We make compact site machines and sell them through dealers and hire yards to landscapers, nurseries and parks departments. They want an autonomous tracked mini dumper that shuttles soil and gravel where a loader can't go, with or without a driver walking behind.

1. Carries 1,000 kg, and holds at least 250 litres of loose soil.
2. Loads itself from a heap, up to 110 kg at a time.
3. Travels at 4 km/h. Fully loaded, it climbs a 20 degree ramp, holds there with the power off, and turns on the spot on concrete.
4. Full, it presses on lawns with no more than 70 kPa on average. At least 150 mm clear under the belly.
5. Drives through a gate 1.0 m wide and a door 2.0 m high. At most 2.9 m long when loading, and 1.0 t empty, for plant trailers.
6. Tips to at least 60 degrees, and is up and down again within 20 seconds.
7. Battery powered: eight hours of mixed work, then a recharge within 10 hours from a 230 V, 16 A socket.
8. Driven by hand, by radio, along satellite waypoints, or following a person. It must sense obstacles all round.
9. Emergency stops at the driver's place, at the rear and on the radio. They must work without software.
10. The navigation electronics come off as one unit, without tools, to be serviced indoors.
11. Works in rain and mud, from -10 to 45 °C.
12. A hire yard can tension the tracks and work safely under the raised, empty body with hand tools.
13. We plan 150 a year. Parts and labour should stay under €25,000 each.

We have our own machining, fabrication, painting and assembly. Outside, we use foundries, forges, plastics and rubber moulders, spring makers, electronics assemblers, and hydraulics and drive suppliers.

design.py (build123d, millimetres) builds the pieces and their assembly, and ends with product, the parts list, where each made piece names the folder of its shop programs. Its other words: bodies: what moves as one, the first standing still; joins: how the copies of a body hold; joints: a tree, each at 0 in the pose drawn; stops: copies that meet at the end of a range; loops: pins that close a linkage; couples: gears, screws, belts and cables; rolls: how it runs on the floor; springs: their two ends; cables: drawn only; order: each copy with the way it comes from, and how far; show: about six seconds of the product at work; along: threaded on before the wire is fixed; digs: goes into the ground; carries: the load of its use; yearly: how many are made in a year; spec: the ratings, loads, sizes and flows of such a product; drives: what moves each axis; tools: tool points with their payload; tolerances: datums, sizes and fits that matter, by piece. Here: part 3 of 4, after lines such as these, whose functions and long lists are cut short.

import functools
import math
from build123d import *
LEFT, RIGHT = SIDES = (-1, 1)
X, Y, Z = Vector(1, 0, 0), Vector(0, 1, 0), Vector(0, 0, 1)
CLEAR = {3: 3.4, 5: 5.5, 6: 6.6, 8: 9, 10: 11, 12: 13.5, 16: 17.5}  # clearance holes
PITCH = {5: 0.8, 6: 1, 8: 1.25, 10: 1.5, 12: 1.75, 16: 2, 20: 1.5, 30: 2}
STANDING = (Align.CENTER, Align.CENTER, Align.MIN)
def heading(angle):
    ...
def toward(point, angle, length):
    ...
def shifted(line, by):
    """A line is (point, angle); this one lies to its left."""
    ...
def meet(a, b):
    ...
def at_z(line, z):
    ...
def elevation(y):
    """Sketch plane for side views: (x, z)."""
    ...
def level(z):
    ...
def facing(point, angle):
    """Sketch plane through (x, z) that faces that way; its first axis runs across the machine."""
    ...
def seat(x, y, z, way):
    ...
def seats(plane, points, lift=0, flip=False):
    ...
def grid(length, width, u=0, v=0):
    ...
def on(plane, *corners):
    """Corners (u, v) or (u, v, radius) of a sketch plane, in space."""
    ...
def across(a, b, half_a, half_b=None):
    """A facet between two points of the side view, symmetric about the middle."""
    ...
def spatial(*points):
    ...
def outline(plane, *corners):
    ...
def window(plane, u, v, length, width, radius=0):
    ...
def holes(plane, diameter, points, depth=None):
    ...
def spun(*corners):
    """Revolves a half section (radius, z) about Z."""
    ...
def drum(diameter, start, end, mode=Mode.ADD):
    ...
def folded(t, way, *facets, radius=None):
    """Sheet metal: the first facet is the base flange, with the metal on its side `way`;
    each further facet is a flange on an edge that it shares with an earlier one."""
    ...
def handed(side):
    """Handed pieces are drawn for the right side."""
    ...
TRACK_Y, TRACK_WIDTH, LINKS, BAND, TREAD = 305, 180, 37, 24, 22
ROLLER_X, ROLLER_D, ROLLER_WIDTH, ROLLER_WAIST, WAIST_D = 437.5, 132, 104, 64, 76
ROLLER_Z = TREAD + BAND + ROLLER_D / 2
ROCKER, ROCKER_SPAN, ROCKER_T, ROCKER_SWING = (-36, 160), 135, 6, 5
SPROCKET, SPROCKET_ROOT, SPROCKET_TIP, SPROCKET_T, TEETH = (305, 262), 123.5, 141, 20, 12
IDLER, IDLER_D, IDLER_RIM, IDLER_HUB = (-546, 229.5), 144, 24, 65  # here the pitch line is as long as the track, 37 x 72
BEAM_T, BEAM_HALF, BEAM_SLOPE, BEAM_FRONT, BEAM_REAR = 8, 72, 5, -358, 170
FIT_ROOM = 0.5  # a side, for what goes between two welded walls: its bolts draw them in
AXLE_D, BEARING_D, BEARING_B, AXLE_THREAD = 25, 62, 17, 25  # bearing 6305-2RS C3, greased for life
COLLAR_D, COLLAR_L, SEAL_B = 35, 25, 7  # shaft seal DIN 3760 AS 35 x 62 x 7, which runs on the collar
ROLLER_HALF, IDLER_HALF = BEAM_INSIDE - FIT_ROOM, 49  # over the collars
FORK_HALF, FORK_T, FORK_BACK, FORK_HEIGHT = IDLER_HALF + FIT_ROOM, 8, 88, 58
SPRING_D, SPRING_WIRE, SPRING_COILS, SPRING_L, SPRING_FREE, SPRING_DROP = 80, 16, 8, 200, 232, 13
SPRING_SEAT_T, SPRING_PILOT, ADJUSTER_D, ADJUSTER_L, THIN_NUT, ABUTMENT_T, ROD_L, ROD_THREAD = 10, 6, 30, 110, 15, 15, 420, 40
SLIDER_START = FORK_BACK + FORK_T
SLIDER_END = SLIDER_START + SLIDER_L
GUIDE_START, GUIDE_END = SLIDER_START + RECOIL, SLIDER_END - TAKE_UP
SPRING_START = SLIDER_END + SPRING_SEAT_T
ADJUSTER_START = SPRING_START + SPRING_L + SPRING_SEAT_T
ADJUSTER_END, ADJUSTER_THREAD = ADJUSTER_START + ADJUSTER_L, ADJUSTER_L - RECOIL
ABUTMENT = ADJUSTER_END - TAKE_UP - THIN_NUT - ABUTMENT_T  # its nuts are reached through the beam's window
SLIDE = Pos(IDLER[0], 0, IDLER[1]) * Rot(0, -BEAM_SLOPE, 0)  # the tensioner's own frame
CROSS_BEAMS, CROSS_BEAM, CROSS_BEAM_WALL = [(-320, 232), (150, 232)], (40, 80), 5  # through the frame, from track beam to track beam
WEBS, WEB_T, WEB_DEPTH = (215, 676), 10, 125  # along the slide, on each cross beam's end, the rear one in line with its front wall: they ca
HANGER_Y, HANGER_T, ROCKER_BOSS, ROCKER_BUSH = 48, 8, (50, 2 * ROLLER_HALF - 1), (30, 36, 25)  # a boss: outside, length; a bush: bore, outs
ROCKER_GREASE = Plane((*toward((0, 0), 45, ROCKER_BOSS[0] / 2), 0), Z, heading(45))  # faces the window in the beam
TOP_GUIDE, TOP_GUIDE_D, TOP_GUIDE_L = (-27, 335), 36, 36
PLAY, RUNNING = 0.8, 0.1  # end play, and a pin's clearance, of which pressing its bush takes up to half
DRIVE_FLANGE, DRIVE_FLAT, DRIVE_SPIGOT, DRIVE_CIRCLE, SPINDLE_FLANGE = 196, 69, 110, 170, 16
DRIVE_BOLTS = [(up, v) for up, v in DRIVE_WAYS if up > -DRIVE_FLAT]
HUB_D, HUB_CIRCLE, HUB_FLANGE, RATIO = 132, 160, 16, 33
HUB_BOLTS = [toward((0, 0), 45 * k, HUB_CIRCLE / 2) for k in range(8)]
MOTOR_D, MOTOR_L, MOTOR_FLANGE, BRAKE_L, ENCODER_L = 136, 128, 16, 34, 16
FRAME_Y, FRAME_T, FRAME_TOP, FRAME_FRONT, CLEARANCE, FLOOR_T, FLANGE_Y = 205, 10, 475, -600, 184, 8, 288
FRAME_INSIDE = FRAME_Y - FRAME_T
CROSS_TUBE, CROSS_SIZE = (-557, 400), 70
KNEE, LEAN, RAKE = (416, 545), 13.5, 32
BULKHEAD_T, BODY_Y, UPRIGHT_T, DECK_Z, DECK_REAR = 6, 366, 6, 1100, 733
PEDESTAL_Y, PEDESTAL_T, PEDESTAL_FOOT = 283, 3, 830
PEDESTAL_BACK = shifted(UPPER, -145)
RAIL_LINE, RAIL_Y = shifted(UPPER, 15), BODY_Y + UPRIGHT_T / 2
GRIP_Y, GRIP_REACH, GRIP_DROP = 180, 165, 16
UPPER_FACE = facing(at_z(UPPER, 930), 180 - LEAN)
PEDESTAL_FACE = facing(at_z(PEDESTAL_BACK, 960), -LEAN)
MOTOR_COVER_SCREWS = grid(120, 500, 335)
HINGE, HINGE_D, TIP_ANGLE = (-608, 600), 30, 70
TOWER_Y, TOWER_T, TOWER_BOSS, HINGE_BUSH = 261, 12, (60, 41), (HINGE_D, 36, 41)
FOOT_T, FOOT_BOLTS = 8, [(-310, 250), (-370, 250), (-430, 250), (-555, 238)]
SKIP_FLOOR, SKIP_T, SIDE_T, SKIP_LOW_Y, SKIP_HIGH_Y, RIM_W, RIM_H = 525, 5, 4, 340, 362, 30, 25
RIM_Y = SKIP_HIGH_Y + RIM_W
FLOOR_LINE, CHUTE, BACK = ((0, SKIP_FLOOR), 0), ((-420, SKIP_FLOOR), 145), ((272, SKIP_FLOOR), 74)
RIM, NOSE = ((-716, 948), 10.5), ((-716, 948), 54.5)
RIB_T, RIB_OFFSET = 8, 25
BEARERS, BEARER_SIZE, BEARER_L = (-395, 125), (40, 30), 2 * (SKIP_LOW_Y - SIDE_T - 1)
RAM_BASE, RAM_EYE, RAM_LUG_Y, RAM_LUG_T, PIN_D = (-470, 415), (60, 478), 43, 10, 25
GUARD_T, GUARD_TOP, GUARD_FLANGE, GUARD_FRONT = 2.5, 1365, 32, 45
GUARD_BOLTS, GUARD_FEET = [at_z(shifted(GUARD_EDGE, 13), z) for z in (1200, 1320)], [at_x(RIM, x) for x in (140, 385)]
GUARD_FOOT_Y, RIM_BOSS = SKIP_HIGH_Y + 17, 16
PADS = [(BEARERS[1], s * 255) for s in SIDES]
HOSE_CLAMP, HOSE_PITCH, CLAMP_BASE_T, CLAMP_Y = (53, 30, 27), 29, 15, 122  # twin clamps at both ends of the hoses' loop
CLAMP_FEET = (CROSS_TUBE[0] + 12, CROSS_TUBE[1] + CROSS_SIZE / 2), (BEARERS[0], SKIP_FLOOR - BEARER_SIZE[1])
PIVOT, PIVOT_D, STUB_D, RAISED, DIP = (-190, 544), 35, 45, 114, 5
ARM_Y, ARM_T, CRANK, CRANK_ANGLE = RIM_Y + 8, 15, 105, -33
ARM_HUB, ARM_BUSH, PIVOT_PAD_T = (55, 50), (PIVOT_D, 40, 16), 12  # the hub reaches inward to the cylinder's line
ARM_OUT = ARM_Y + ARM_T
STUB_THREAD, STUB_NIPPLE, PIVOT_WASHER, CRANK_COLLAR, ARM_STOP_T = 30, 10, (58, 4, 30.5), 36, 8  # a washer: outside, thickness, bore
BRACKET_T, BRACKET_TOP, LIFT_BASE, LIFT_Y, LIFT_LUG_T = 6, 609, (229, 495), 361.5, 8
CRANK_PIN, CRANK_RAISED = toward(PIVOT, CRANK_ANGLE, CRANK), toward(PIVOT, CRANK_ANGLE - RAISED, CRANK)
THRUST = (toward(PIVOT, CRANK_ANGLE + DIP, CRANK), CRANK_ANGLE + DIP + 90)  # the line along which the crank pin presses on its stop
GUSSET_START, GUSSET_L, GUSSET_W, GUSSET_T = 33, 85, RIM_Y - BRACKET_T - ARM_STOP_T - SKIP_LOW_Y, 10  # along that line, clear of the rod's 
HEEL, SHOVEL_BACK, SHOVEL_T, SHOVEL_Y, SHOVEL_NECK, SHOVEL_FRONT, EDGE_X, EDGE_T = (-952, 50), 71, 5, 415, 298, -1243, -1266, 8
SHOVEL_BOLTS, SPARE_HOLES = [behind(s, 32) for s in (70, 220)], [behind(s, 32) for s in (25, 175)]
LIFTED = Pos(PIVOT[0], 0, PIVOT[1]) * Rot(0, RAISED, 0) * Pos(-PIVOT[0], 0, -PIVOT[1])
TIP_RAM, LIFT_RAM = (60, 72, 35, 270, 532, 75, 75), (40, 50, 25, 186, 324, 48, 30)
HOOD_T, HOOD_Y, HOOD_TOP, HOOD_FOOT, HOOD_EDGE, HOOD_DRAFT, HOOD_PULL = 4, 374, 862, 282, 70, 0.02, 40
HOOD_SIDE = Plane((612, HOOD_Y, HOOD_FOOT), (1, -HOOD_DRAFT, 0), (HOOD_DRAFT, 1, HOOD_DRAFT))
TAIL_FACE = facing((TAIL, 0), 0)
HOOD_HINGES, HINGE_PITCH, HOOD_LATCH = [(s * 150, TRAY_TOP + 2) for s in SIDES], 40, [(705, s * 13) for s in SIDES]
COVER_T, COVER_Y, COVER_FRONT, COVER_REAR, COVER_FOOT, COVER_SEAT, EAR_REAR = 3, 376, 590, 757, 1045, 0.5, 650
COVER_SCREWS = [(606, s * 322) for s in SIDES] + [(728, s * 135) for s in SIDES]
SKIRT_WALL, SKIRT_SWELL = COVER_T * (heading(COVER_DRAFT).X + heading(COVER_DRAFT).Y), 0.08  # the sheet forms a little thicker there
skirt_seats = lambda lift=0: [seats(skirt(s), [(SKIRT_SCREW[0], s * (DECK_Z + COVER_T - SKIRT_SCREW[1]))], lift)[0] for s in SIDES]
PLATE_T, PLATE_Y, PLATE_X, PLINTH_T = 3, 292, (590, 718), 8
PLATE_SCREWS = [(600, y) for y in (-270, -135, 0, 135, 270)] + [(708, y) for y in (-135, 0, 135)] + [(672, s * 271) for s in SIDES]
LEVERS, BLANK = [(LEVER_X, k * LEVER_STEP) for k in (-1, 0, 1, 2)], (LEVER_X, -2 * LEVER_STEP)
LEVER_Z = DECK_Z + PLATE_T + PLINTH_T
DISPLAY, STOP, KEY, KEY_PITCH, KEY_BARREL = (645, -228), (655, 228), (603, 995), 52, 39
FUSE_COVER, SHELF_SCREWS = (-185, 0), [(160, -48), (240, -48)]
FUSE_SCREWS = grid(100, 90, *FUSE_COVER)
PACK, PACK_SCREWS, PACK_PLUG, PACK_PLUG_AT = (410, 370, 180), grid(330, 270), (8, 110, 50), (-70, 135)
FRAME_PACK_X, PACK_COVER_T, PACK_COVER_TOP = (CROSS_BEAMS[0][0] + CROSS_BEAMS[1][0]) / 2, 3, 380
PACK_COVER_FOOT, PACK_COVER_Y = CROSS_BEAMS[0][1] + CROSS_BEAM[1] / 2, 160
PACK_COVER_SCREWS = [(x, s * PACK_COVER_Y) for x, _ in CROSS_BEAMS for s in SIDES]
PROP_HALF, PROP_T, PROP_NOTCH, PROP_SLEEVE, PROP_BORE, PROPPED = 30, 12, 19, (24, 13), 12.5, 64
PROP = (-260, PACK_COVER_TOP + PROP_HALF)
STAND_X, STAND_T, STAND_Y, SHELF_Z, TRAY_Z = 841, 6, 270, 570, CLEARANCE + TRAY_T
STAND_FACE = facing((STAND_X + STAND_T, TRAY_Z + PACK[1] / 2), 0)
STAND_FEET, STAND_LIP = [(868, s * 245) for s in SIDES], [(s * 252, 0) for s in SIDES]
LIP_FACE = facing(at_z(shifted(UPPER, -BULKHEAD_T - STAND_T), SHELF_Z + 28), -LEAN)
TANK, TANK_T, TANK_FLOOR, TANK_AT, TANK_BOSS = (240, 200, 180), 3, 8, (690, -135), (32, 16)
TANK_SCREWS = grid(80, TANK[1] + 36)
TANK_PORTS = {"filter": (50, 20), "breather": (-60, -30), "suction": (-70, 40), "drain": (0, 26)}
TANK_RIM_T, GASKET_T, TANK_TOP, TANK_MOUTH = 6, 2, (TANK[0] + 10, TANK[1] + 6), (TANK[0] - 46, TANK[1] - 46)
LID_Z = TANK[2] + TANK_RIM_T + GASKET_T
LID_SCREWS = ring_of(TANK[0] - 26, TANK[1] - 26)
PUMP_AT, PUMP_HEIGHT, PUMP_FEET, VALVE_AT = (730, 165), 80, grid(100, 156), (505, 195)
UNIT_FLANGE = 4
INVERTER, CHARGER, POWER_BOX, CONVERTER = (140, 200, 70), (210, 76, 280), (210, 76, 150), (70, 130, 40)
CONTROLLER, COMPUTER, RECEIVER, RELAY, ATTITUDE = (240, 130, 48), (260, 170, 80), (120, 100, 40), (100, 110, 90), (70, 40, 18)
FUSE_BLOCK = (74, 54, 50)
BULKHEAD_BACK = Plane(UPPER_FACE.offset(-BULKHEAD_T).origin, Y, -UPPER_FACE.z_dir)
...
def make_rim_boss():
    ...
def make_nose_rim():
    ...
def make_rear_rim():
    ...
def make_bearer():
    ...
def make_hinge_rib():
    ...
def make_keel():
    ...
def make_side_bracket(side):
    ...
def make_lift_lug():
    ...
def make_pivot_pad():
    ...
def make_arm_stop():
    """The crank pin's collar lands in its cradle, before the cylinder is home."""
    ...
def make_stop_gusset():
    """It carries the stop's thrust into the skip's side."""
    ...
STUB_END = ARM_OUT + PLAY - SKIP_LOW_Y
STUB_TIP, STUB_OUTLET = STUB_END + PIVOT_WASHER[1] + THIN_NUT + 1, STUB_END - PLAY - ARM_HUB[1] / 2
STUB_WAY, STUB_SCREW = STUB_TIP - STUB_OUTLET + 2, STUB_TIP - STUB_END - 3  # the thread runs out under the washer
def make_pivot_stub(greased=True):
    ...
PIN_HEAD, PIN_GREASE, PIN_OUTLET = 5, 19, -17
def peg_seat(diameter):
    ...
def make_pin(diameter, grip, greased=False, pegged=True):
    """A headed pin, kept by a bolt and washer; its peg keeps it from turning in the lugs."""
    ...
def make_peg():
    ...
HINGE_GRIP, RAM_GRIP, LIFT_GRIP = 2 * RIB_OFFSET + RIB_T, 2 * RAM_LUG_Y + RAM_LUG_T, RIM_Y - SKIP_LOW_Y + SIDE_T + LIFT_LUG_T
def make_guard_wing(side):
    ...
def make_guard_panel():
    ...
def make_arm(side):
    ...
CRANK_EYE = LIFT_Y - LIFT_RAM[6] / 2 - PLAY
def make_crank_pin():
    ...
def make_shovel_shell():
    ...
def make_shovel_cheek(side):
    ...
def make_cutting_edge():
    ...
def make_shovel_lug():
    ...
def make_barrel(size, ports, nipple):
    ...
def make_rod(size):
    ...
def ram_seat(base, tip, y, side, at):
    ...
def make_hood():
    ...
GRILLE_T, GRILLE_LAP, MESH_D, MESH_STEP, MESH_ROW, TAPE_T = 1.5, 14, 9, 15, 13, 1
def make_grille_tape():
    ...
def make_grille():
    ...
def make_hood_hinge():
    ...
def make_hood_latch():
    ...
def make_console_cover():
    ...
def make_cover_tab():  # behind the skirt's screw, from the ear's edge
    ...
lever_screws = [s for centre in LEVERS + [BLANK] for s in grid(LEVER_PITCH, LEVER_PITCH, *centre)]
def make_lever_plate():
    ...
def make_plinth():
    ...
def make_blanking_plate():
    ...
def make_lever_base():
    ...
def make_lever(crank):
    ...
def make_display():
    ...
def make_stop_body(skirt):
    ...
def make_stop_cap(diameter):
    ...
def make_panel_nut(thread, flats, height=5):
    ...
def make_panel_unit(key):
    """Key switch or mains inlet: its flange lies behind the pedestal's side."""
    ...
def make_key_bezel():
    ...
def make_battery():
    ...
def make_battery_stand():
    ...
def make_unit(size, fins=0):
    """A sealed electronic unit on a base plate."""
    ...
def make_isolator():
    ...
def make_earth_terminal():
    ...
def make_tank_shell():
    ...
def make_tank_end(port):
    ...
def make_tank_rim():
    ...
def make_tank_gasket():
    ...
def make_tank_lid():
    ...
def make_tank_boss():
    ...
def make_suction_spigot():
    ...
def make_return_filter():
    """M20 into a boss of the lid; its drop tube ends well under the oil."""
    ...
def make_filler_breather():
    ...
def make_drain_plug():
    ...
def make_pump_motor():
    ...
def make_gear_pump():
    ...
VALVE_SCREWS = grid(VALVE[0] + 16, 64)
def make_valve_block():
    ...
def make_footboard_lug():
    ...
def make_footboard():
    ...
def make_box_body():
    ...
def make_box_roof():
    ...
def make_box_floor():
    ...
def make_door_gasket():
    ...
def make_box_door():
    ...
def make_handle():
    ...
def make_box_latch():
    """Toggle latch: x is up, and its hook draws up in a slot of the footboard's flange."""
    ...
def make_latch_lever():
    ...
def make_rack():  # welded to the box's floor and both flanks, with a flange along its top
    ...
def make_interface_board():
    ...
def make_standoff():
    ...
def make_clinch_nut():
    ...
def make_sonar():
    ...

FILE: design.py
def make_front_sonar_bracket(side):
    y, (out, z) = TOWER_Y + TOWER_T / 2, FRONT_SONAR
    with BuildPart() as p:
        add(folded(SONAR_T, Y, on(elevation(y), (FRONT_SONAR_X, z - 24), (-588, z - 24, 6), (-588, z + 16, 6), (FRONT_SONAR_X, z + 16)),
                   spatial((FRONT_SONAR_X, y, z - 24), (FRONT_SONAR_X, out + 22, z - 24, 12), (FRONT_SONAR_X, out + 22, z + 22, 12), (FRONT_SONAR_X, y, z + 16))))
        holes(elevation(y), CLEAR[6], FRONT_SONAR_SCREWS, 5)
        holes(facing((FRONT_SONAR_X, z), 180), SONAR_HOLE, [(out, 0)], 5)
        handed(side)
    return p.part


def make_side_sonar_tab():
    x, z = SIDE_SONAR
    with BuildPart() as p:
        extrude(outline(elevation(0), (x - 26, z - 22, 18), (x + 22, z - 22, 18), (x + 42, z + 90, 8), (x + 12, z + 90, 8)), SONAR_T / 2, both=True)
        holes(elevation(0), SONAR_HOLE, [SIDE_SONAR])
        holes(elevation(0), CLEAR[6], SIDE_SONAR_SCREWS)
    return p.part


def make_attitude_sensor():
    length, width, height = ATTITUDE
    with BuildPart() as p:
        extrude(window(Plane.XY, 0, 0, length, width, 8), 4, dir=Z)
        extrude(window(Plane.XY, 0, 0, width, width - 2, 5), height, dir=Z)
        holes(Plane.XY, CLEAR[5], ATTITUDE_SCREWS)
    return p.part


def make_camera():
    with BuildPart() as p:
        extrude(window(Plane.XY, 0, 0, 140, 40, 6), UNIT_FLANGE, dir=Z)
        extrude(window(Plane.XY, 0, 0, 100, 38, 12), 34, dir=Z)
        with Locations((0, 0, 34)), GridLocations(60, 1, 2, 1):
            Cylinder(11, 4, align=STANDING)
        holes(Plane.XY, CLEAR[6], CAMERA_SCREWS)
    return p.part


def make_radio_shelf():
    root, y = at_z(PEDESTAL_BACK, RADIO_Z - 3), RADIO_AT[1]
    band = lambda a, b: [(v + Y * y, r) for v, r in across(a, b, 56)]
    with BuildPart() as p:
        add(folded(3, Z, band(root, (RADIO_AT[0] + 40, RADIO_Z - 3)), band(root, at_z(PEDESTAL_BACK, RADIO_Z + 45))))
        holes(PEDESTAL_FACE, CLEAR[6], SHELF_SCREWS, 5)
        holes(level(RADIO_Z), CLEAR[6], RADIO_SCREWS, 5)
    return p.part


def make_radio():
    with BuildPart() as p:
        Box(*RADIO, align=STANDING)
        fillet(p.edges(), 14)
        holes(Plane.XY, 6, [(0, y - RADIO_AT[1]) for _, y in RADIO_SCREWS], 12)
        holes(level(RADIO[2]), 8, [(0, 60)], 12)
        holes(elevation(-RADIO[1] / 2), 8, [(0, 90)], 12)
    return p.part


def make_puck(diameter, height):
    """Antenna or signal lamp, on an M8 stud."""
    with BuildPart() as p:
        spun((0, -10), (4, -10), (4, 0), (diameter / 2, 0), (diameter / 2, height, 14), (0, height))
    return p.part


# ================================================================ standard parts
HEX = {6: (10, 4), 8: (13, 5.3), 10: (16, 6.4), 12: (18, 7.5), 16: (24, 10)}


def hexagon(size, height):
    flats = HEX[size][0]
    with BuildSketch() as s:
        RegularPolygon(flats / 2, 6, major_radius=False)
    extrude(s.sketch, height)


@functools.cache
def make_bolt(size, length):
    with BuildPart() as p:
        hexagon(size, HEX[size][1])
        drum(size, -length, 0)
    return p.part


@functools.cache
def make_cap_screw(size, length):
    with BuildPart() as p:
        drum({5: 8.5, 6: 10, 10: 16}[size], 0, size)
        drum(size, -length, 0)
        with BuildSketch(level(size)):
            RegularPolygon(0.4 * size, 6, major_radius=False)
        extrude(amount=-0.55 * size, mode=Mode.SUBTRACT)
    return p.part


@functools.cache
def make_button_screw(size, length):
    head, height = {3: (5.6, 2.4), 5: (9.5, 2.75), 6: (10.5, 3.3)}[size]
    with BuildPart() as p:
        spun((0, -length), (size / 2, -length), (size / 2, 0), (head / 2, 0), (head / 2, 0.5), (head / 4, height), (0, height))
    return p.part


@functools.cache
def make_lock_nut(size):
    body, height = {6: (5.2, 7), 8: (6.8, 9.2), 10: (8.4, 11.4), 12: (10.8, 14.4), 16: (14.8, 19.6)}[size]
    with BuildPart() as p:
        hexagon(size, body)
        drum(0.9 * HEX[size][0], body, height)
        Hole(size / 2)
    return p.part


def make_nipple():  # DIN 71412 A, M6
    with BuildPart() as p:
        with BuildSketch():
            RegularPolygon(3.5, 6, major_radius=False)
        extrude(amount=3)
        spun((0, -5.5), (3, -5.5), (3, 3), (2.2, 5.5), (3.25, 7.5), (2, 10), (0, 10))
    return p.part


def make_gland():  # M12 x 1.5
    with BuildPart() as p:
        with BuildSketch():
            RegularPolygon(7.5, 6, major_radius=False)
        extrude(amount=4)
        spun((0, -8), (6, -8), (6, 6), (7.5, 6), (7.5, 18, 4), (0, 18))
        Hole(2.5)
    return p.part


def make_socket(kind):
    thread, flats, _ = SOCKETS[kind]
    with BuildPart() as p:
        with BuildSketch():
            RegularPolygon(flats / 2, 6, major_radius=False)
        extrude(amount=4)
        drum(thread, -12, 14)
    return p.part


def make_plug(kind):
    thread, flats, _ = SOCKETS[kind]
    r, top = flats / 2 - 1, 14 + 1.2 * thread
    with BuildPart() as p:
        spun((thread / 2, 5), (r, 5), (r, 20), (0.7 * r, 24), (0.7 * r, top, 1.5), (0, top), (0, 14), (thread / 2, 14))
    return p.part


def make_box_vent():
    with BuildPart() as p:
        spun((0, -8), (6, -8), (6, 0), (20, 0), (20, 6, 4), (0, 7))
    return p.part


def make_wing_screw():  # DIN 316 M6 x 10
    with BuildPart() as p:
        spun((0, -10), (3, -10), (3, 0), (6, 0), (5, 8), (0, 8))
        extrude([outline(elevation(0), (2 * s, 1), (10 * s, 4), (18 * s, 13, 5), (10 * s, 19, 4), (2 * s, 6)) for s in SIDES], 1.2, both=True)
    return p.part


def make_tie_rod():
    with BuildPart() as p:
        drum(16, -ROD_L, 0)
    return p.part


def make_grommet(kind):
    diameter, groove, _ = GROMMETS[kind]
    r, wall, lip = diameter / 2, 3, 1.5
    with BuildPart() as p:
        spun((r - wall, wall), (r, wall), (r + lip, 0), (r, 0), (r, -groove), (r + lip, -groove), (r, -groove - wall), (r - wall, -groove - wall))
    return p.part


def make_ring(bore, outside, width):
    with BuildPart() as p:
        drum(outside, 0, width)
        Hole(bore / 2)
    return p.part


# ================================================================ where the pieces sit
def pair(x, y, z):
    """Left and right, facing outward."""
    return [seat(x, s * y, z, Y * s) for s in SIDES]


def astride(points, reach):
    """To both sides of each track's middle, facing away from it: the left track's first."""
    return [seat(x, s * TRACK_Y + k * reach, z, Y * k) for s in SIDES for x, z in points for k in SIDES]


def centred(points):
    return [seat(x, s * TRACK_Y, z, Y) for s in SIDES for x, z in points]


def beside(*distances):
    return [Pos(0, s * y, 0) for s in SIDES for y in distances]


def both_sides(places):
    return [Pos(0, s * TRACK_Y, 0) * p for s in SIDES for p in places]


def along_slide(u):
    return both_sides([SLIDE * seat(u, 0, 0, X)])


def along_spring(u, way=1):
    return both_sides([SLIDE * seat(u, 0, -SPRING_DROP, X * way)])


def raised(places):
    return [LIFTED * p for p in places]


def behind_each(places, depth):
    return [p * Pos(0, 0, -depth) * Rot(180, 0, 0) for p in places]


def placed(piece, places):
    return [p * piece for p in places]


def lifted(places, height):
    return [p * Pos(0, 0, height) for p in places]


def spread(places, points, lift=0):
    return [p * Pos(u, v, lift) for p in places for u, v in points]


END_AXLES = [(s * ROLLER_X, ROLLER_Z) for s in SIDES]
AXLES = END_AXLES + ROCKER_AXLES
drives, motors = pair(SPROCKET[0], FRAME_Y, SPROCKET[1]), pair(SPROCKET[0], FRAME_INSIDE, SPROCKET[1])
bearings = astride(AXLES, ROLLER_SEAT) + astride([IDLER], IDLER_SEAT)
hinge_pins, lift_pins = pair(HINGE[0], TOWER_Y + HINGE_GRIP / 2, HINGE[1]), pair(LIFT_BASE[0], RIM_Y, LIFT_BASE[1])
ram_pins = [seat(x, -RAM_GRIP / 2, z, -Y) for x, z in (RAM_BASE, RAM_EYE)]
crank_pins = raised(pair(CRANK_PIN[0], ARM_Y, CRANK_PIN[1]))
pegs = [p * peg_seat(d).location for d, pins in ((HINGE_D, hinge_pins), (PIN_D, ram_pins + lift_pins)) for p in pins]
prop_bolt = seat(PROP[0], FRAME_Y, PROP[1], Y)
large_washers = astride(END_AXLES, BEAM_HALF) + behind_each(hinge_pins, HINGE_GRIP + PLAY)
small_washers = (astride(ROCKER_AXLES + [ROCKER], ROLLER_HALF + ROCKER_T) + astride([IDLER], FORK_HALF + FORK_T) + behind_each(ram_pins, RAM_GRIP + PLAY)
                 + behind_each(lift_pins, LIFT_GRIP + PLAY) + behind_each(crank_pins, ARM_Y - CRANK_EYE) + behind_each([prop_bolt], FRAME_T + PROP_SLEEVE[1]))
axle_bolts, rocker_bolts, idler_bolts = (lifted(w, WASHER_T) for w in (large_washers[:8], small_washers[:12], small_washers[12:16]))
keeper_bolts = lifted(large_washers[8:] + small_washers[16:22], WASHER_T)
pivot_stubs = pair(PIVOT[0], SKIP_LOW_Y, PIVOT[1])
gusset_seats = seats(facing(toward(*THRUST, GUSSET_START + GUSSET_L / 2), THRUST[1] - 90), [(s * (SKIP_LOW_Y + GUSSET_W / 2), 0) for s in SIDES])
arm_hubs = pair(PIVOT[0], ARM_OUT - ARM_HUB[1] / 2, PIVOT[1])
nipples = [p * ROCKER_GREASE.location for p in centred([ROCKER])] + lifted(hinge_pins, PIN_HEAD) + lifted(pivot_stubs, STUB_TIP)
clamp_bases = [seat(x, s * CLAMP_Y, z, way) for (x, z), way in zip(CLAMP_FEET, (Z, -Z)) for s in SIDES]
clamp_bolts = lifted(clamp_bases, CLAMP_BASE_T + HOSE_CLAMP[2])
foot_bolts = [Pos(x, s * y, FRAME_TOP + FOOT_T) for s in SIDES for x, y in FOOT_BOLTS]
guide_screws = [seat(TOP_GUIDE[0], s * (TRACK_Y + BEAM_HALF - TOP_GUIDE_L + 11), TOP_GUIDE[1], -Y * s) for s in SIDES]
guard_bolts = [seat(x, s * SKIP_HIGH_Y, z, Y * s) for s in SIDES for x, z in GUARD_BOLTS]
wing_bolts = [p for s in SIDES for f in GUARD_FEET for p in seats(facing(f, RIM[1] + 90), [(s * GUARD_FOOT_Y, 0)], GUARD_T)]
shovel_bolts = raised([seat(x, s * ARM_OUT, z, Y * s) for s in SIDES for x, z in SHOVEL_BOLTS])
rim_corner = [Plane((RIM[0][0], s * (SKIP_HIGH_Y + RIM_W / 2), RIM[0][1]), (heading(a + 90).X, 0, heading(a + 90).Y), (heading(a).X, 0, heading(a).Y)).location
              for a in (RIM[1], NOSE[1]) for s in SIDES]
rear_rim = meet(shifted(BACK, -RIM_H / 2), shifted(RIM, -RIM_W / 2 - 1))
rail_seat = Plane((RAIL_CROWN[0], 0, RAIL_CROWN[1]), Y, (heading(-LEAN).X, 0, heading(-LEAN).Y)).location
grip_seat = facing(toward(RAIL_CROWN, -GRIP_DROP, GRIP_REACH), 270 - GRIP_DROP).location
pack_seats = [Pos(FRAME_PACK_X, 0, CLEARANCE + FLOOR_T), STAND_FACE.location * Pos(0, 0, -STAND_T) * Rot(180, 0, 0)]
pack_bolts = seats(level(CLEARANCE), [(FRAME_PACK_X + u, v) for u, v in PACK_SCREWS], flip=True) + seats(STAND_FACE, PACK_SCREWS)
tank_seat, pump_seat, valve_seat = (Pos(x, y, SHELF_Z) for x, y in (TANK_AT, PUMP_AT, VALVE_AT))
tank_ports = [tank_seat * p for p in seats(level(LID_Z + 2 * TANK_T), [TANK_PORTS["filter"], TANK_PORTS["breather"]])]
drain_seat = tank_seat * seat(-TANK_PORTS["drain"][0], TANK_T - TANK[1] / 2 - TANK_BOSS[1], TANK_PORTS["drain"][1], -Y)
lid_bolts = spread([tank_seat], LID_SCREWS, LID_Z + TANK_T)
isolator_seat = seats(UPPER_FACE, [ISOLATOR])[0]
suction_seat = tank_seat * seat(TANK_PORTS["suction"][0], TANK[1] / 2, TANK_PORTS["suction"][1], Y)
earth_seat = seats(BULKHEAD_BACK, [EARTH])[0]
hood_hinges = seats(TAIL_FACE, HOOD_HINGES)
grille_seats = lambda depth: [Plane((HOOD_SIDE.origin.X, s * HOOD_Y, HOOD_FOOT), (1, -s * HOOD_DRAFT, 0), (s * HOOD_DRAFT, 1, s * HOOD_DRAFT)).location * Pos(0, 0,
    -s * (HOOD_T + depth)) for s in SIDES]
panel_units = pair(KEY[0], PEDESTAL_Y, KEY[1])
stop_seats = [Pos(*STOP, DECK_Z + PLATE_T), DOME_FACE.location]
handles = [p * Rot(0, 0, 90) for p in pair(HANDLE[0], BOX_Y, HANDLE[1])]
latches = pair(BOX_LATCH[0], BOX_Y, BOX_LATCH[1])
latch_screws = spread(latches, LATCH_SCREWS, 2)
hood_screws = spread(hood_hinges, [(s * HINGE_PITCH / 2, 22) for s in SIDES], 2) + seats(level(HOOD_TOP), HOOD_LATCH, 2)
sonars = ([seat(FRONT_SONAR_X, s * FRONT_SONAR[0], FRONT_SONAR[1], -X) for s in SIDES] + pair(SIDE_SONAR[0], BODY_Y + UPRIGHT_T + SONAR_T, SIDE_SONAR[1])
          + seats(TAIL_FACE, HOOD_SONARS) + pair(BOX_SONAR[0], BOX_Y, BOX_SONAR[1]))
sonar_nuts = behind_each(sonars[:4], SONAR_T) + behind_each(sonars[4:6], HOOD_T) + behind_each(sonars[6:], BOX_T)
sonar_screws = [seat(x, s * (y + SONAR_T), z, Y * s) for y, points in ((TOWER_Y + TOWER_T / 2, FRONT_SONAR_SCREWS), (BODY_Y + UPRIGHT_T, SIDE_SONAR_SCREWS))
                for s in SIDES for x, z in points]
board_bolts = [seat(x, s * (BOARD_LUG_Y + BOARD_LUG_T), z, Y * s) for s in SIDES for x, z in BOARD_BOLTS]
pcb_posts = seats(RACK_FACE, [(PCB_AT[0] + u, PCB_AT[1] + v) for u, v in PCB_HOLES], -RACK_T)
socket_seats = seats(SOCKET_FACE, [(y, 0) for _, _, y in SOCKETS.values()])
gland_seats, vent_seat = pair(BOX_GLAND[0], BOX_Y, BOX_GLAND[1]), seats(VENT_FACE, [(VENT_Y, 0)])[0]

gland_nuts = behind_each([socket_seats[1], vent_seat, *gland_seats], BOX_T)
shelf_screws = seats(PEDESTAL_FACE, SHELF_SCREWS, 3)
radio_seat = Pos(*RADIO_AT, RADIO_Z)
attitude_places = ATTITUDE_SEATS[:2] + raised(ATTITUDE_SEATS[2:])
unit_screws = ([p for name in UNITS for p in unit_seats(name, UNIT_FLANGE)] + spread([valve_seat], VALVE_SCREWS, UNIT_FLANGE)
               + seats(CAMERA_FACE, CAMERA_SCREWS, UNIT_FLANGE) + spread([pump_seat], PUMP_FEET, UNIT_FLANGE)
               + spread([isolator_seat], grid(ISOLATOR_D + 2, ISOLATOR_D + 2), UNIT_FLANGE))
panel_screws = (seats(level(FRAME_TOP), MOTOR_COVER_SCREWS, 2) + seats(level(PACK_COVER_FOOT), PACK_COVER_SCREWS, PACK_COVER_T)
                + seats(PEDESTAL_FACE, FUSE_SCREWS, 2) + spread([tank_seat], TANK_SCREWS, TANK_T)
                + seats(level(RADIO_Z), RADIO_SCREWS, -3, True) + seats(level(DECK_Z), PLATE_SCREWS, PLATE_T) + sonar_screws
                + behind_each(spread(handles, [(s * HANDLE_PITCH / 2, 0) for s in SIDES]), BOX_T))
stand_bolts = seats(level(CLEARANCE), STAND_FEET, flip=True) + seats(LIP_FACE, STAND_LIP, -STAND_T - BULKHEAD_T, True)
door_screws = seats(DOOR_FACE, DOOR_SCREWS, GASKET_T + BOX_T)
cover_bolts = seats(UPPER_FACE, GUARD_BOX_SCREWS, -BULKHEAD_T, True)
small_nuts = behind_each(hood_screws, 2 + HOOD_T) + behind_each(cover_bolts, BULKHEAD_T + 2)
clinch_nuts = (behind_each(latch_screws, 2 + BOX_T) + seats(PEDESTAL_FACE, FUSE_SCREWS + SHELF_SCREWS, -PEDESTAL_T, True)
               + behind_each(door_screws, GASKET_T + 2 * BOX_T))
button_screws = latch_screws + spread(hood_hinges, [(s * HINGE_PITCH / 2, -20) for s in SIDES], 2) + door_screws
guard_nuts, stand_nuts = behind_each(guard_bolts, 2 * GUARD_T), seats(level(TRAY_Z), STAND_FEET, STAND_T) + seats(LIP_FACE, STAND_LIP)
cover_screws = seats(level(DECK_Z), COVER_SCREWS, COVER_T - COVER_SEAT) + spread(panel_units, grid(KEY_PITCH, KEY_PITCH)) + skirt_seats(SKIRT_SWELL)
attitude_screws = spread(attitude_places, ATTITUDE_SCREWS, 4)

if __name__ == "__main__":
    assembly = Compound(children=[
        make_frame_floor(),  # Frame floor-1
        make_frame_side(LEFT),  # Frame side left-1
        make_frame_side(RIGHT),  # Frame side right-1
        Pos(CROSS_TUBE[0], 0, CROSS_TUBE[1]) * Rot(90, 0, 0) * make_cross_tube(),  # Cross tube-1
        *placed(make_ram_lug(), beside(RAM_LUG_Y)),  # Ram lug
        make_bulkhead(),  # Bulkhead-1
        *placed(make_upright(), beside(RAIL_Y)),  # Upright
        *placed(make_cover_tab(), skirt_seats(-SKIRT_WALL)),  # Cover tab
        make_tray_floor(),  # Tray floor-1
        make_tray_wall(),  # Tray wall-1
        make_pedestal(),  # Pedestal-1
        rail_seat * make_guard_rail(),  # Guard rail-1
        grip_seat * make_grip_bar(),  # Grip bar-1
        *placed(make_footboard_lug(), beside(BOARD_LUG_Y + BOARD_LUG_T / 2)),  # Footboard lug
        make_motor_cover(),  # Motor cover-1
        make_tower_foot(LEFT),  # Tower foot left-1
        make_tower_foot(RIGHT),  # Tower foot right-1
        *placed(make_tower(), beside(TOWER_Y)),  # Hinge tower
        *placed(make_boss(TOWER_BOSS, HINGE_BUSH), pair(HINGE[0], TOWER_Y, HINGE[1])),  # Tower boss
        *placed(make_bush(HINGE_BUSH), pair(HINGE[0], TOWER_Y, HINGE[1])),  # Hinge bush
        *placed(make_bolt(12, 35), foot_bolts),  # Tower bolt
        *placed(make_lock_nut(12), behind_each(foot_bolts, FOOT_T + FRAME_T) + lifted(small_washers[22:], WASHER_T)),  # Lock nut M12
        make_pack_cover(),  # Pack cover-1
        Pos(PROP[0], FRAME_INSIDE - PROP_SLEEVE[1] / 2, PROP[1]) * make_skip_prop(),  # Skip prop-1
        prop_bolt * Pos(0, 0, -FRAME_T - PROP_SLEEVE[1] / 2) * make_prop_sleeve(),  # Prop sleeve-1
        prop_bolt * make_bolt(12, 45),  # Prop bolt-1
        *placed(make_skip_pad(), seats(level(FRAME_TOP), PADS)),  # Skip pad

        Pos(0, -TRACK_Y, 0) * make_track_beam(LEFT),  # Track beam left-1
        Pos(0, TRACK_Y, 0) * make_track_beam(RIGHT),  # Track beam right-1
        *placed(make_beam_cheek(), beside(TRACK_Y - BEAM_HALF + BEAM_T / 2)),  # Beam cheek
        *placed(make_cross_beam(), [Pos(x, 0, z) * Rot(90, 0, 0) for x, z in CROSS_BEAMS]),  # Cross beam
        *placed(make_beam_web(), both_sides([SLIDE * seat(u, 0, 0, X) for u in WEBS])),  # Beam web
        *placed(make_beam_lip(), beside(TRACK_Y + BEAM_HALF + 8.5)),  # Beam lip
        *placed(make_guide_lug(), beside(TRACK_Y + BEAM_HALF + BEAM_T / 2)),  # Guide lug
        *placed(make_track_guide(), behind_each(pair(TOP_GUIDE[0], TRACK_Y + BEAM_HALF, TOP_GUIDE[1]), 0)),  # Track guide
        *placed(make_cap_screw(10, 45), guide_screws),  # Guide screw
        *placed(make_lock_nut(10), pair(TOP_GUIDE[0], TRACK_Y + BEAM_HALF + BEAM_T, TOP_GUIDE[1]) + behind_each(board_bolts, BOARD_LUG_T + FIT_ROOM + BOARD_T)),  # Lock nut M10
        *placed(make_rocker_hanger(), both_sides(beside(HANGER_Y))),  # Rocker hanger
        *placed(make_boss(ROCKER_BOSS, ROCKER_BUSH, ROCKER_GREASE), centred([ROCKER])),  # Rocker boss
        *placed(make_bush(ROCKER_BUSH), astride([ROCKER], (ROCKER_BOSS[1] - ROCKER_BUSH[2]) / 2)),  # Rocker bush
        *placed(make_rocker_axle(), centred([ROCKER])),  # Rocker axle
        *placed(make_rocker_cheek(), both_sides([Pos(ROCKER[0], k * ROLLER_HALF, ROCKER[1]) * Rot(0, 0, 90 - 90 * k) for k in SIDES])),  # Rocker cheek
        *placed(make_roller(), centred(AXLES)),  # Roller
        *placed(make_axle(ROLLER_HALF, ROLLER_SEAT), centred(AXLES)),  # Roller axle
        *placed(make_idler(), centred([IDLER])),  # Idler
        *placed(make_axle(IDLER_HALF, IDLER_SEAT), centred([IDLER])),  # Idler axle
        *placed(make_ring(AXLE_D, 42.6, BEARING_B), bearings),  # Bearing inner ring
        *placed(make_ring(43, BEARING_D, BEARING_B), bearings),  # Bearing outer ring
        *placed(make_wheel_seal(), lifted(bearings, BEARING_B + 1)),  # Wheel seal
        *placed(make_axle_collar(), lifted(bearings, BEARING_B + COLLAR_L / 2)),  # Axle collar
        *placed(make_washer(50), large_washers),  # Large washer
        *placed(make_washer(34), small_washers),  # Small washer
        *placed(make_bolt(12, 25), axle_bolts + rocker_bolts + idler_bolts),  # Axle bolt, thread lock
        *placed(make_guide_tube(), along_slide((GUIDE_START + GUIDE_END) / 2)),  # Guide tube
        *placed(make_abutment(), along_slide(ABUTMENT)),  # Spring abutment
        *placed(make_recoil_spring(), along_spring(SPRING_START)),  # Recoil spring
        *placed(make_spring_seat(), along_spring(SLIDER_END) + along_spring(ADJUSTER_START, -1)),  # Spring seat
        *placed(make_track_adjuster(), along_spring(ADJUSTER_START)),  # Track adjuster
        *placed(make_adjuster_nut(), along_spring(ABUTMENT - THIN_NUT) + along_spring(ABUTMENT + ABUTMENT_T)),  # Adjuster nut
        *placed(make_slider(), along_slide(SLIDER_START)),  # Slider
        *placed(make_fork_back(), along_slide(FORK_BACK)),  # Fork back
        *placed(make_fork_cheek(), both_sides([SLIDE * p for p in beside(FORK_HALF + FORK_T / 2)])),  # Fork cheek
        *placed(make_tie_rod(), along_spring(SLIDER_END - ROD_THREAD + ROD_L)),  # Tie rod, thread lock
        *placed(make_lock_nut(16), along_spring(ADJUSTER_END)),  # Lock nut M16
        *placed(make_track(), both_sides([Rot(90, 0, 0)])),  # Track

        *placed(make_reducer_spindle(), drives),  # Reducer spindle
        *placed(make_reducer_hub(), drives),  # Reducer hub
        *placed(make_reducer_sun(), drives),  # Reducer sun
        *placed(make_sprocket(), lifted(drives, HUB_FACE)),  # Sprocket
        *placed(make_cap_screw(10, 35), spread(drives, HUB_BOLTS, HUB_FACE + SPROCKET_T)),  # Sprocket screw, thread lock
        *placed(make_motor_stator(), motors),  # Track motor stator
        *placed(make_motor_rotor(), motors),  # Track motor rotor
        *placed(make_motor_brake(), motors),  # Track motor brake
        *placed(make_motor_encoder(), motors),  # Track motor encoder
        *placed(make_cap_screw(10, 40), spread(drives, DRIVE_BOLTS, SPINDLE_FLANGE)),  # Drive screw, thread lock

        make_skip_shell(),  # Skip shell-1
        make_skip_side(LEFT),  # Skip side left-1
        make_skip_side(RIGHT),  # Skip side right-1
        rim_corner[0] * make_side_rim(LEFT),  # Side rim left-1
        rim_corner[1] * make_side_rim(RIGHT),  # Side rim right-1
        *placed(make_nose_rim(), rim_corner[2:]),  # Nose rim
        Pos(rear_rim[0], 0, rear_rim[1]) * Rot(0, -BACK[1], 0) * Rot(90, 0, 0) * make_rear_rim(),  # Rear rim-1
        *placed(make_bearer(), [Pos(x, 0, SKIP_FLOOR - BEARER_SIZE[1] / 2) * Rot(90, 0, 0) for x in BEARERS]),  # Bearer
        *placed(make_keel(), beside(RAM_LUG_Y)),  # Keel
        *placed(make_hinge_rib(), beside(TOWER_Y - RIB_OFFSET, TOWER_Y + RIB_OFFSET)),  # Hinge rib
        make_side_bracket(LEFT),  # Side bracket left-1
        make_side_bracket(RIGHT),  # Side bracket right-1
        *placed(make_lift_lug(), beside(SKIP_LOW_Y - SIDE_T - LIFT_LUG_T / 2)),  # Lift lug
        *placed(make_pivot_pad(), beside(SKIP_LOW_Y + PIVOT_PAD_T / 2)),  # Pivot pad
        *placed(make_pivot_stub(), pivot_stubs),  # Pivot stub
        *placed(make_washer(*PIVOT_WASHER), lifted(pivot_stubs, STUB_END)),  # Pivot washer
        *placed(make_panel_nut(STUB_THREAD, 46, THIN_NUT), lifted(pivot_stubs, STUB_END + PIVOT_WASHER[1])),  # Pivot nut, thread lock
        *placed(make_arm_stop(), beside(RIM_Y - BRACKET_T - ARM_STOP_T / 2)),  # Arm stop
        *placed(make_stop_gusset(), gusset_seats),  # Stop gusset
        ATTITUDE_SEATS[1] * make_sensor_pad(),  # Sensor pad-1
        make_guard_wing(LEFT),  # Guard wing left-1
        make_guard_wing(RIGHT),  # Guard wing right-1
        make_guard_panel(),  # Guard panel-1
        *placed(make_rim_boss(), lifted(wing_bolts, -GUARD_T - RIM_H)),  # Rim boss
        *placed(make_bolt(8, 16), guard_bolts),  # Guard bolt
        *placed(make_bolt(8, 16), wing_bolts),  # Wing bolt, thread lock
        *placed(make_lock_nut(8), guard_nuts + stand_nuts),  # Lock nut M8
        *placed(make_pin(HINGE_D, HINGE_GRIP, True), hinge_pins),  # Hinge pin
        *placed(make_pin(PIN_D, RAM_GRIP), ram_pins),  # Ram pin
        *placed(make_pin(PIN_D, LIFT_GRIP), lift_pins),  # Lift pin
        *placed(make_peg(), pegs),  # Pin peg
        *placed(make_bolt(12, 25), keeper_bolts),  # Keeper bolt, thread lock
        *placed(make_nipple(), nipples),  # Grease nipple
        *placed(make_clamp_base(), clamp_bases),  # Clamp base
        *placed(make_hose_clamp(), lifted(clamp_bases, CLAMP_BASE_T)),  # Hose clamp
        *placed(make_bolt(8, 40), clamp_bolts),  # Clamp bolt, thread lock
        ram_seat(RAM_BASE, RAM_EYE, 0, LEFT, RAM_BASE) * make_barrel(TIP_RAM, -X, X),  # Tipping cylinder barrel-1
        ram_seat(RAM_BASE, RAM_EYE, 0, LEFT, RAM_EYE) * make_rod(TIP_RAM),  # Tipping cylinder rod-1
        *placed(make_barrel(LIFT_RAM, -Y, -Z), [ram_seat(LIFT_BASE, CRANK_RAISED, s * LIFT_Y, s, LIFT_BASE) for s in SIDES]),  # Lift cylinder barrel
        *placed(make_rod(LIFT_RAM), [ram_seat(LIFT_BASE, CRANK_RAISED, s * LIFT_Y, s, CRANK_RAISED) for s in SIDES]),  # Lift cylinder rod

        LIFTED * Pos(0, -ARM_Y - ARM_T / 2, 0) * make_arm(LEFT),  # Arm left-1
        LIFTED * Pos(0, ARM_Y + ARM_T / 2, 0) * make_arm(RIGHT),  # Arm right-1
        *placed(make_boss(ARM_HUB, ARM_BUSH), arm_hubs),  # Arm hub
        *placed(make_bush(ARM_BUSH), [p * Pos(0, 0, k * (ARM_HUB[1] - ARM_BUSH[2]) / 2) for p in arm_hubs for k in SIDES]),  # Arm bush
        *placed(make_crank_pin(), crank_pins),  # Crank pin
        LIFTED * make_shovel_shell(),  # Shovel shell-1
        LIFTED * make_shovel_cheek(LEFT),  # Shovel cheek left-1
        LIFTED * make_shovel_cheek(RIGHT),  # Shovel cheek right-1
        LIFTED * Pos(EDGE_X, 0, HEEL[1] - EDGE_T) * make_cutting_edge(),  # Cutting edge-1
        *placed(make_shovel_lug(), raised(beside(ARM_Y - ARM_T / 2))),  # Shovel lug
        *placed(make_bolt(12, 30), shovel_bolts),  # Shovel bolt, thread lock

        *placed(make_battery(), pack_seats),  # Battery
        *placed(make_bolt(10, 20), pack_bolts),  # Battery bolt, thread lock
        make_battery_stand(),  # Battery stand-1
        *placed(make_bolt(8, 25), stand_bolts),  # Stand bolt
        *placed(make_unit(INVERTER, 7), UNITS["Inverter"][1]),  # Inverter
        *placed(make_unit(CHARGER, 9), UNITS["Charger"][1]),  # Charger
        *placed(make_unit(POWER_BOX), UNITS["Power box"][1]),  # Power box
        *placed(make_unit(CONVERTER, 4), UNITS["Converter"][1]),  # Converter
        *placed(make_unit(CONTROLLER), UNITS["Controller"][1]),  # Controller
        *placed(make_unit(FUSE_BLOCK), UNITS["Fuse block"][1]),  # Fuse block
        *placed(make_unit(RELAY), UNITS["Safety relay"][1]),  # Safety relay
        isolator_seat * make_isolator(),  # Battery isolator-1
        earth_seat * make_earth_terminal(),  # Earth terminal-1
        earth_seat * Pos(0, 0, 1) * make_cap_screw(6, 8),  # Earth screw-1
        UPPER_FACE.location * make_controller_cover(),  # Controller cover-1
        *placed(make_bolt(6, 20), cover_bolts),  # Cover bolt
        tank_seat * make_tank_shell(),  # Tank shell-1
        tank_seat * make_tank_end(True),  # Tank end with port-1
        tank_seat * Rot(0, 0, 180) * make_tank_end(False),  # Tank end-1
        tank_seat * Pos(0, 0, TANK[2]) * make_tank_rim(),  # Tank rim-1
        tank_seat * Pos(0, 0, LID_Z - GASKET_T) * make_tank_gasket(),  # Tank gasket-1
        tank_seat * make_tank_lid(),  # Tank lid-1
        *placed(make_bolt(6, 12), lid_bolts),  # Lid bolt, thread lock
        suction_seat * make_suction_spigot(),  # Suction spigot-1
        *placed(make_tank_boss(), [*tank_ports, drain_seat]),  # Tank boss
        drain_seat * make_drain_plug(),  # Drain plug-1
        tank_ports[0] * make_return_filter(),  # Return filter-1
        tank_ports[1] * make_filler_breather(),  # Filler breather-1
        pump_seat * make_pump_motor(),  # Pump motor-1
        pump_seat * make_gear_pump(),  # Gear pump-1
        valve_seat * make_valve_block(),  # Valve block-1
        *placed(make_cap_screw(6, 10), unit_screws),  # Unit screw, thread lock
        *placed(make_bolt(6, 10), panel_screws),  # Panel screw, thread lock
        *placed(make_grommet("Hose grommet"), GROMMETS["Hose grommet"][2]),  # Hose grommet
        *placed(make_grommet("Sensor grommet"), GROMMETS["Sensor grommet"][2]),  # Sensor grommet
        *placed(make_grommet("Plug grommet"), GROMMETS["Plug grommet"][2]),  # Plug grommet
        *placed(make_grommet("Pedestal grommet"), GROMMETS["Pedestal grommet"][2]),  # Pedestal grommet
        *placed(make_grommet("Camera grommet"), GROMMETS["Camera grommet"][2]),  # Camera grommet

        make_hood(),  # Hood-1
        *placed(make_grille_tape(), grille_seats(TAPE_T / 2)),  # Grille tape
        *placed(make_grille(), grille_seats(TAPE_T + GRILLE_T / 2)),  # Grille
        *placed(make_hood_hinge(), hood_hinges),  # Hood hinge
        Pos(HOOD_LATCH[0][0], 0, HOOD_TOP) * make_hood_latch(),  # Hood latch-1
        *placed(make_button_screw(6, 14), hood_screws),  # Hood screw
        *placed(make_button_screw(6, 10), button_screws),  # Button screw, thread lock
        *placed(make_lock_nut(6), small_nuts),  # Lock nut M6
        *placed(make_clinch_nut(), clinch_nuts),  # Clinch nut
        make_console_cover(),  # Console cover-1
        *placed(make_button_screw(5, 10), cover_screws),  # Cover screw, nylon patch
        make_lever_plate(),  # Lever plate-1
        make_plinth(),  # Lever plinth-1
        Pos(*BLANK, LEVER_Z) * make_blanking_plate(),  # Blanking plate-1
        *placed(make_lever_base(), seats(level(LEVER_Z), LEVERS)),  # Lever base
        *placed(make_lever(0), seats(level(LEVER_Z), LEVERS[:2])),  # Work lever
        *placed(make_lever(12), [Pos(*c, LEVER_Z) * Rot(0, 0, a) for c, a in zip(LEVERS[2:], (180, 0))]),  # Drive lever
        *placed(make_cap_screw(5, 10), seats(level(LEVER_Z), lever_screws, 4)),  # Lever screw, thread lock
        Pos(*DISPLAY, DECK_Z + PLATE_T) * make_display(),  # Display-1
        Pos(*DISPLAY, DECK_Z - 5) * make_panel_nut(52, 58),  # Display nut-1
        stop_seats[0] * make_stop_body(46),  # Console stop button body-1
        stop_seats[0] * make_stop_cap(54),  # Console stop button cap-1
        stop_seats[1] * make_stop_body(104),  # Rear stop button body-1
        stop_seats[1] * make_stop_cap(94),  # Rear stop button cap-1
        *placed(make_panel_nut(22, 28), behind_each(stop_seats[:1], PLATE_T) + behind_each(stop_seats[1:], BOX_T)),  # Button nut
        panel_units[0] * make_panel_unit(False),  # Mains inlet-1
        panel_units[1] * make_panel_unit(True),  # Key switch-1
        panel_units[1] * make_key_bezel(),  # Key bezel-1
        seats(PEDESTAL_FACE, [FUSE_COVER])[0] * make_fuse_cover(),  # Fuse cover-1

        make_footboard(),  # Footboard-1
        *placed(make_bolt(10, 25), board_bolts),  # Footboard bolt
        make_rack(),  # Rack-1
        *placed(make_unit(COMPUTER, 12), UNITS["Computer"][1]),  # Computer
        *placed(make_unit(RECEIVER), UNITS["Satellite receiver"][1]),  # Satellite receiver
        *placed(make_standoff(), pcb_posts),  # Standoff
        seats(RACK_FACE, [PCB_AT], STANDOFF - RACK_T)[0] * make_interface_board(),  # Interface board-1
        *placed(make_button_screw(3, 6), lifted(pcb_posts, STANDOFF + PCB[2])),  # Board screw
        make_box_body(),  # Box body-1
        make_box_roof(),  # Box roof-1
        make_box_floor(),  # Box floor-1
        DOOR_FACE.location * make_door_gasket(),  # Door gasket-1
        DOOR_FACE.offset(GASKET_T).location * make_box_door(),  # Box door-1
        socket_seats[0] * make_socket("Harness"),  # Harness socket-1
        socket_seats[1] * make_socket("Antenna"),  # Antenna socket-1
        socket_seats[0] * make_plug("Harness"),  # Harness plug-1
        socket_seats[1] * make_plug("Antenna"),  # Antenna plug-1
        vent_seat * make_box_vent(),  # Box vent-1
        *placed(make_gland(), gland_seats),  # Small gland
        behind_each(socket_seats, BOX_T)[0] * make_panel_nut(*SOCKETS["Harness"][:2]),  # Harness socket nut-1
        *placed(make_panel_nut(12, 17), gland_nuts),  # Small gland nut
        *placed(make_handle(), handles),  # Handle
        *placed(make_box_latch(), latches),  # Box latch
        *placed(make_latch_lever(), latches),  # Box latch lever
        *placed(make_sonar(), sonars),  # Ultrasonic sensor
        *placed(make_panel_nut(18, 24), sonar_nuts),  # Sensor nut

        make_front_sonar_bracket(LEFT),  # Sensor bracket left-1
        make_front_sonar_bracket(RIGHT),  # Sensor bracket right-1
        *placed(make_side_sonar_tab(), beside(BODY_Y + UPRIGHT_T + SONAR_T / 2)),  # Sensor tab
        *placed(make_attitude_sensor(), attitude_places),  # Attitude sensor
        *placed(make_cap_screw(5, 10), attitude_screws),  # Sensor screw, thread lock
        CAMERA_FACE.location * make_camera(),  # Camera-1
        make_radio_shelf(),  # Radio shelf-1
        *placed(make_wing_screw(), shelf_screws),  # Shelf screw, nylon patch
        radio_seat * make_radio(),  # Radio receiver-1
        radio_seat * Pos(0, 60, RADIO[2]) * make_puck(66, 28),  # Satellite antenna-1
        radio_seat * seat(0, -RADIO[1] / 2, 90, -Y) * make_puck(48, 50),  # Signal lamp-1
    ])

# ================================================================ the product
GREY, YELLOW, ZINC, BLACK = "#4b4e52 paint", "#f4c81e paint", "zinc steel", "black plastic"
S235, S355 = "mild steel S235", "structural steel S355"
WORD = {LEFT: "left", RIGHT: "right"}
NUMBER = {LEFT: 1, RIGHT: 2}


def each(name, *numbers):
    return [f"{name}-{n}" for n in numbers or [1]]


def span(first, last):
    return range(first, last + 1)


def made(material, finish, *names, **more):
    return {n: {"folder": n.lower().replace(" ", "_"), "material": material, "finish": finish, **more} for n in names}


def bought(what, finish, material, grams, **more):
    return {"bought": what, "finish": finish, "material": material, "grams": grams, **more}


def thread(size, start, end, male=False, pitch=None):
    return {"male": male, "d": size, "pitch": pitch or PITCH[size], "from": list(start), "to": list(end)}


def sunk(size, points, start, end):
    return [thread(size, (u, v, start), (u, v, end)) for u, v in points]


def stud(size, length, pitch=None):
    return [thread(size, (0, 0, 0), (0, 0, -length), True, pitch)]


def nut(size, pitch):
    return [thread(size, (0, 0, 0), (0, 0, 5), False, pitch)]


def two(name):
    return f"{name} left", f"{name} right"


REDUCER = "planetary hub reducer 33:1, 1000 N m, with taper roller bearings and face seal"
MOTOR = "asynchronous motor 80 V 2 kW 1800 rpm (2600 at most), 27 N m peak, IP67, with 20 N m spring brake and incremental encoder"
TIPPER, LIFTER = (f"hydraulic cylinder {size[0]}/{size[2]} x {size[3]}, 180 bar, with load-holding valve, and eyes with bronze bushes and grease nipples"
                  for size in (TIP_RAM, LIFT_RAM))
BEARING = "ball bearing 6305-2RS C3, 25 x 62 x 17"
JOYSTICK, PUMP = "single-axis Hall joystick, spring centred", "pump unit: asynchronous motor 80 V 1.5 kW with gear pump 2.8 cm3"
STOPS = "emergency stop button 22 mm, two channels", "emergency stop button with 90 mm mushroom, two channels"
TOGGLE = "toggle latch clip with red lever"
CONNECTORS = [(kind, what, SOCKETS[kind][0]) for kind, what in (("Harness", "26-pole"), ("Antenna", "coaxial"))]
pieces = {
    **made(S235, GREY, "Frame floor", *two("Frame side"), "Bulkhead", "Tray floor", "Tray wall", "Pedestal", "Guard rail", "Grip bar",
           "Motor cover", *two("Tower foot"),
           *two("Track beam"), "Beam lip", "Guide lug", "Rocker cheek", *two("Guard wing"), "Guard panel", "Shovel shell", *two("Shovel cheek"),
           "Battery stand", "Controller cover", "Fuse cover", "Lever plate", "Lever plinth", "Blanking plate", "Footboard", "Pack cover", "Cover tab",
           *two("Sensor bracket"), "Sensor tab",
           "Tank shell", "Tank end", "Tank end with port", "Tank rim", "Tank lid", "Suction spigot", "Clamp base"),
    **made(S235, GREY, "Tank boss", threads=sunk(20, [(0, 0)], 0, -TANK_BOSS[1])),
    **made(S355, GREY, "Cross tube", "Ram lug", "Upright", "Footboard lug", "Hinge tower", "Tower boss", "Beam cheek", "Cross beam", "Beam web", "Rocker hanger",
           "Rocker boss", "Guide tube",
           "Spring abutment", "Slider", "Fork back", "Fork cheek", *two("Arm"), "Arm hub", "Shovel lug", "Radio shelf"),
    **made(S235, YELLOW, "Skip shell", *two("Skip side"), *two("Side rim"), "Nose rim", "Rear rim", "Rim boss", "Sensor pad",
           *two("Side bracket"), "Box body", "Box roof", "Box floor", "Box door", "Rack"),
    **made(S355, YELLOW, "Bearer", "Keel", "Hinge rib", "Lift lug", "Pivot pad", "Arm stop", "Stop gusset"),
    **made(S355, YELLOW, "Pivot stub", threads=[thread(STUB_THREAD, (0, 0, STUB_TIP), (0, 0, STUB_TIP - STUB_SCREW), True)]),
    **made(S355, "#c0281e paint", "Skip prop"),
    **made("wear steel 450 HB", GREY, "Cutting edge"),
    **made("wear steel 450 HB", "#26282a paint", "Sprocket"),
    **made("steel C45", "#35373a paint", "Roller", "Idler"),
    **made("steel C45", ZINC, "Roller axle", "Idler axle", "Rocker axle", "Spring seat", "Prop sleeve"),
    **made("steel C45", ZINC, "Track adjuster", threads=[thread(ADJUSTER_D, (0, 0, ADJUSTER_L), (0, 0, ADJUSTER_L - ADJUSTER_THREAD), True)]),
    **made("steel C45", ZINC, "Adjuster nut", threads=[thread(ADJUSTER_D, (0, 0, 0), (0, 0, THIN_NUT))]),
    **made("alloy steel 42CrMo4", ZINC, "Hinge pin", "Ram pin", "Lift pin"),
    **made("alloy steel 42CrMo4", GREY, "Crank pin"),
    **made("stainless steel 304", "stainless steel", "Axle collar"),  # a seal's lip runs on it
    **made(S235, ZINC, "Large washer", "Small washer", "Pivot washer"),
    **made("rubber NBR", "black rubber", "Tank gasket"),
    **made("rubber EPDM", "black rubber", "Door gasket"),
    **made(S235, "#17181a paint", "Grille"),
    **made("phosphor bronze", "phosphor bronze", "Hinge bush", "Rocker bush", "Arm bush"),
    **made("acetal (POM)", BLACK, "Track guide"),
    **made("spring steel", "#26282a paint", "Recoil spring"),
    **made("ASA", "#f4c81e plastic", "Hood", "Console cover"),
    **made("FR4", "green", "Interface board"),
    # the cover screws lock by a nylon patch, as liquid thread lock would crack the ASA
    **{name: {"bought": size} for name, size in {
        "Tower bolt": "ISO4017 M12x35", "Axle bolt, thread lock": "ISO4017 M12x25", "Keeper bolt, thread lock": "ISO4017 M12x25",
        "Shovel bolt, thread lock": "ISO4017 M12x30",
        "Tie rod, thread lock": f"ROD M16x{ROD_L}", "Prop bolt": "ISO4017 M12x45", "Battery bolt, thread lock": "ISO4017 M10x20", "Footboard bolt": "ISO4017 M10x25",
        "Guard bolt": "ISO4017 M8x16", "Cover bolt": "ISO4017 M6x20",
        "Wing bolt, thread lock": "ISO4017 M8x16", "Clamp bolt, thread lock": "ISO4017 M8x40", "Lid bolt, thread lock": "ISO4017 M6x12", "Earth screw": "ISO4762 M6x8",
        "Stand bolt": "ISO4017 M8x25", "Panel screw, thread lock": "ISO4017 M6x10", "Guide screw": "ISO4762 M10x45", "Sprocket screw, thread lock": "ISO4762 M10x35",
        "Drive screw, thread lock": "ISO4762 M10x40",
        "Unit screw, thread lock": "ISO4762 M6x10", "Lever screw, thread lock": "ISO4762 M5x10", "Sensor screw, thread lock": "ISO4762 M5x10",
        "Hood screw": "ISO7380 M6x14",
        "Button screw, thread lock": "ISO7380 M6x10", "Cover screw, nylon patch": "ISO7380 M5x10",
        "Board screw": "ISO7045 M3x6", "Standoff": "STANDOFF M3x14", "Clinch nut": "CLINCH M6",
        **{f"Lock nut M{size}": f"ISO7040 M{size}" for size in (6, 8, 10, 12, 16)}}.items()},
    "Bearing inner ring": bought(BEARING, "steel", "steel", 90),
    "Bearing outer ring": bought(BEARING, "steel", "steel", 140),
    "Wheel seal": bought("double-lip shaft seal DIN 3760 AS 35 x 62 x 7", "black rubber", "rubber NBR", 22),
    "Pivot nut, thread lock": bought("thin hexagon nut ISO 8675 M30 x 2", ZINC, "steel", 110, threads=[thread(30, (0, 0, 0), (0, 0, THIN_NUT))]),
    "Pin peg": bought("spring pin ISO 8752 5 x 12", "blackened steel", "spring steel", 1),
    "Shelf screw, nylon patch": bought("wing screw DIN 316 M6 x 10", ZINC, "steel", 10, threads=stud(6, 10)),
    "Track": bought("rubber track belt 180 x 72 x 37, steel cord", "black rubber", "rubber", 31000),
    "Reducer spindle": bought(REDUCER, "#26282a paint", "steel", 9500),
    "Reducer hub": bought(REDUCER, "#26282a paint", "steel", 10500, threads=sunk(10, HUB_BOLTS, HUB_FACE, HUB_FACE - HUB_FLANGE)),
    "Reducer sun": bought(REDUCER, "steel", "steel", 800),
    "Track motor stator": bought(MOTOR, "aluminium", "steel", 11000, threads=sunk(10, DRIVE_BOLTS, 0, -MOTOR_FLANGE)),
    "Track motor rotor": bought(MOTOR, "steel", "steel", 4500),
    "Track motor brake": bought(MOTOR, "blackened steel", "steel", 2600),
    "Track motor encoder": bought(MOTOR, BLACK, "aluminium", 200),
    "Tipping cylinder barrel": bought(TIPPER, GREY, "steel", 7500),
    "Tipping cylinder rod": bought(TIPPER, "chrome", "steel", 4400),
    "Lift cylinder barrel": bought(LIFTER, GREY, "steel", 2600),
    "Lift cylinder rod": bought(LIFTER, "chrome", "steel", 1400),
    "Skip pad": bought("rubber buffer 50 x 20 with M8 stud", "black rubber", "rubber NR", 90, threads=stud(8, 10)),
    "Grease nipple": bought("grease nipple DIN 71412 A M6", ZINC, "steel", 3, threads=stud(6, 5.5)),
    "Hose clamp": bought("twin hose clamp DIN 3015-3 for 12.7 mm, with cover plate", BLACK, "PP", 55),
    "Fuse block": bought("sealed blade fuse block 24 V, four ways: 7.5 A, 7.5 A, 5 A and 2 A", BLACK, "PA6-GF30 V0", 90),
    "Earth terminal": bought("toothed ring terminal M6 for the earth wire", ZINC, "copper", 2),
    "Battery": bought("LiFePO4 battery pack 80 V 71.5 Ah IP67, with fuse, thermistors, 300 W heater, and management that warms the cells to 5 C before they take charge",
                      "#2f3338 paint", "steel", 60000,
                      threads=sunk(10, PACK_SCREWS, 0, 18)),
    "Inverter": bought("motor inverter 80 V 120 A with CAN, two-channel safe torque off and brake output", "aluminium", "aluminium", 2600),
    "Charger": bought("battery charger 230 V to 80 V 1.5 kW IP66, with input and output fuses", "aluminium", "aluminium", 5500),
    "Power box": bought("power distribution box 80 V with 100 A main fuse, branch fuses, key relay, precharge and two contactors with mirror contacts", BLACK,
                        "PA6-GF30 V0", 3000),
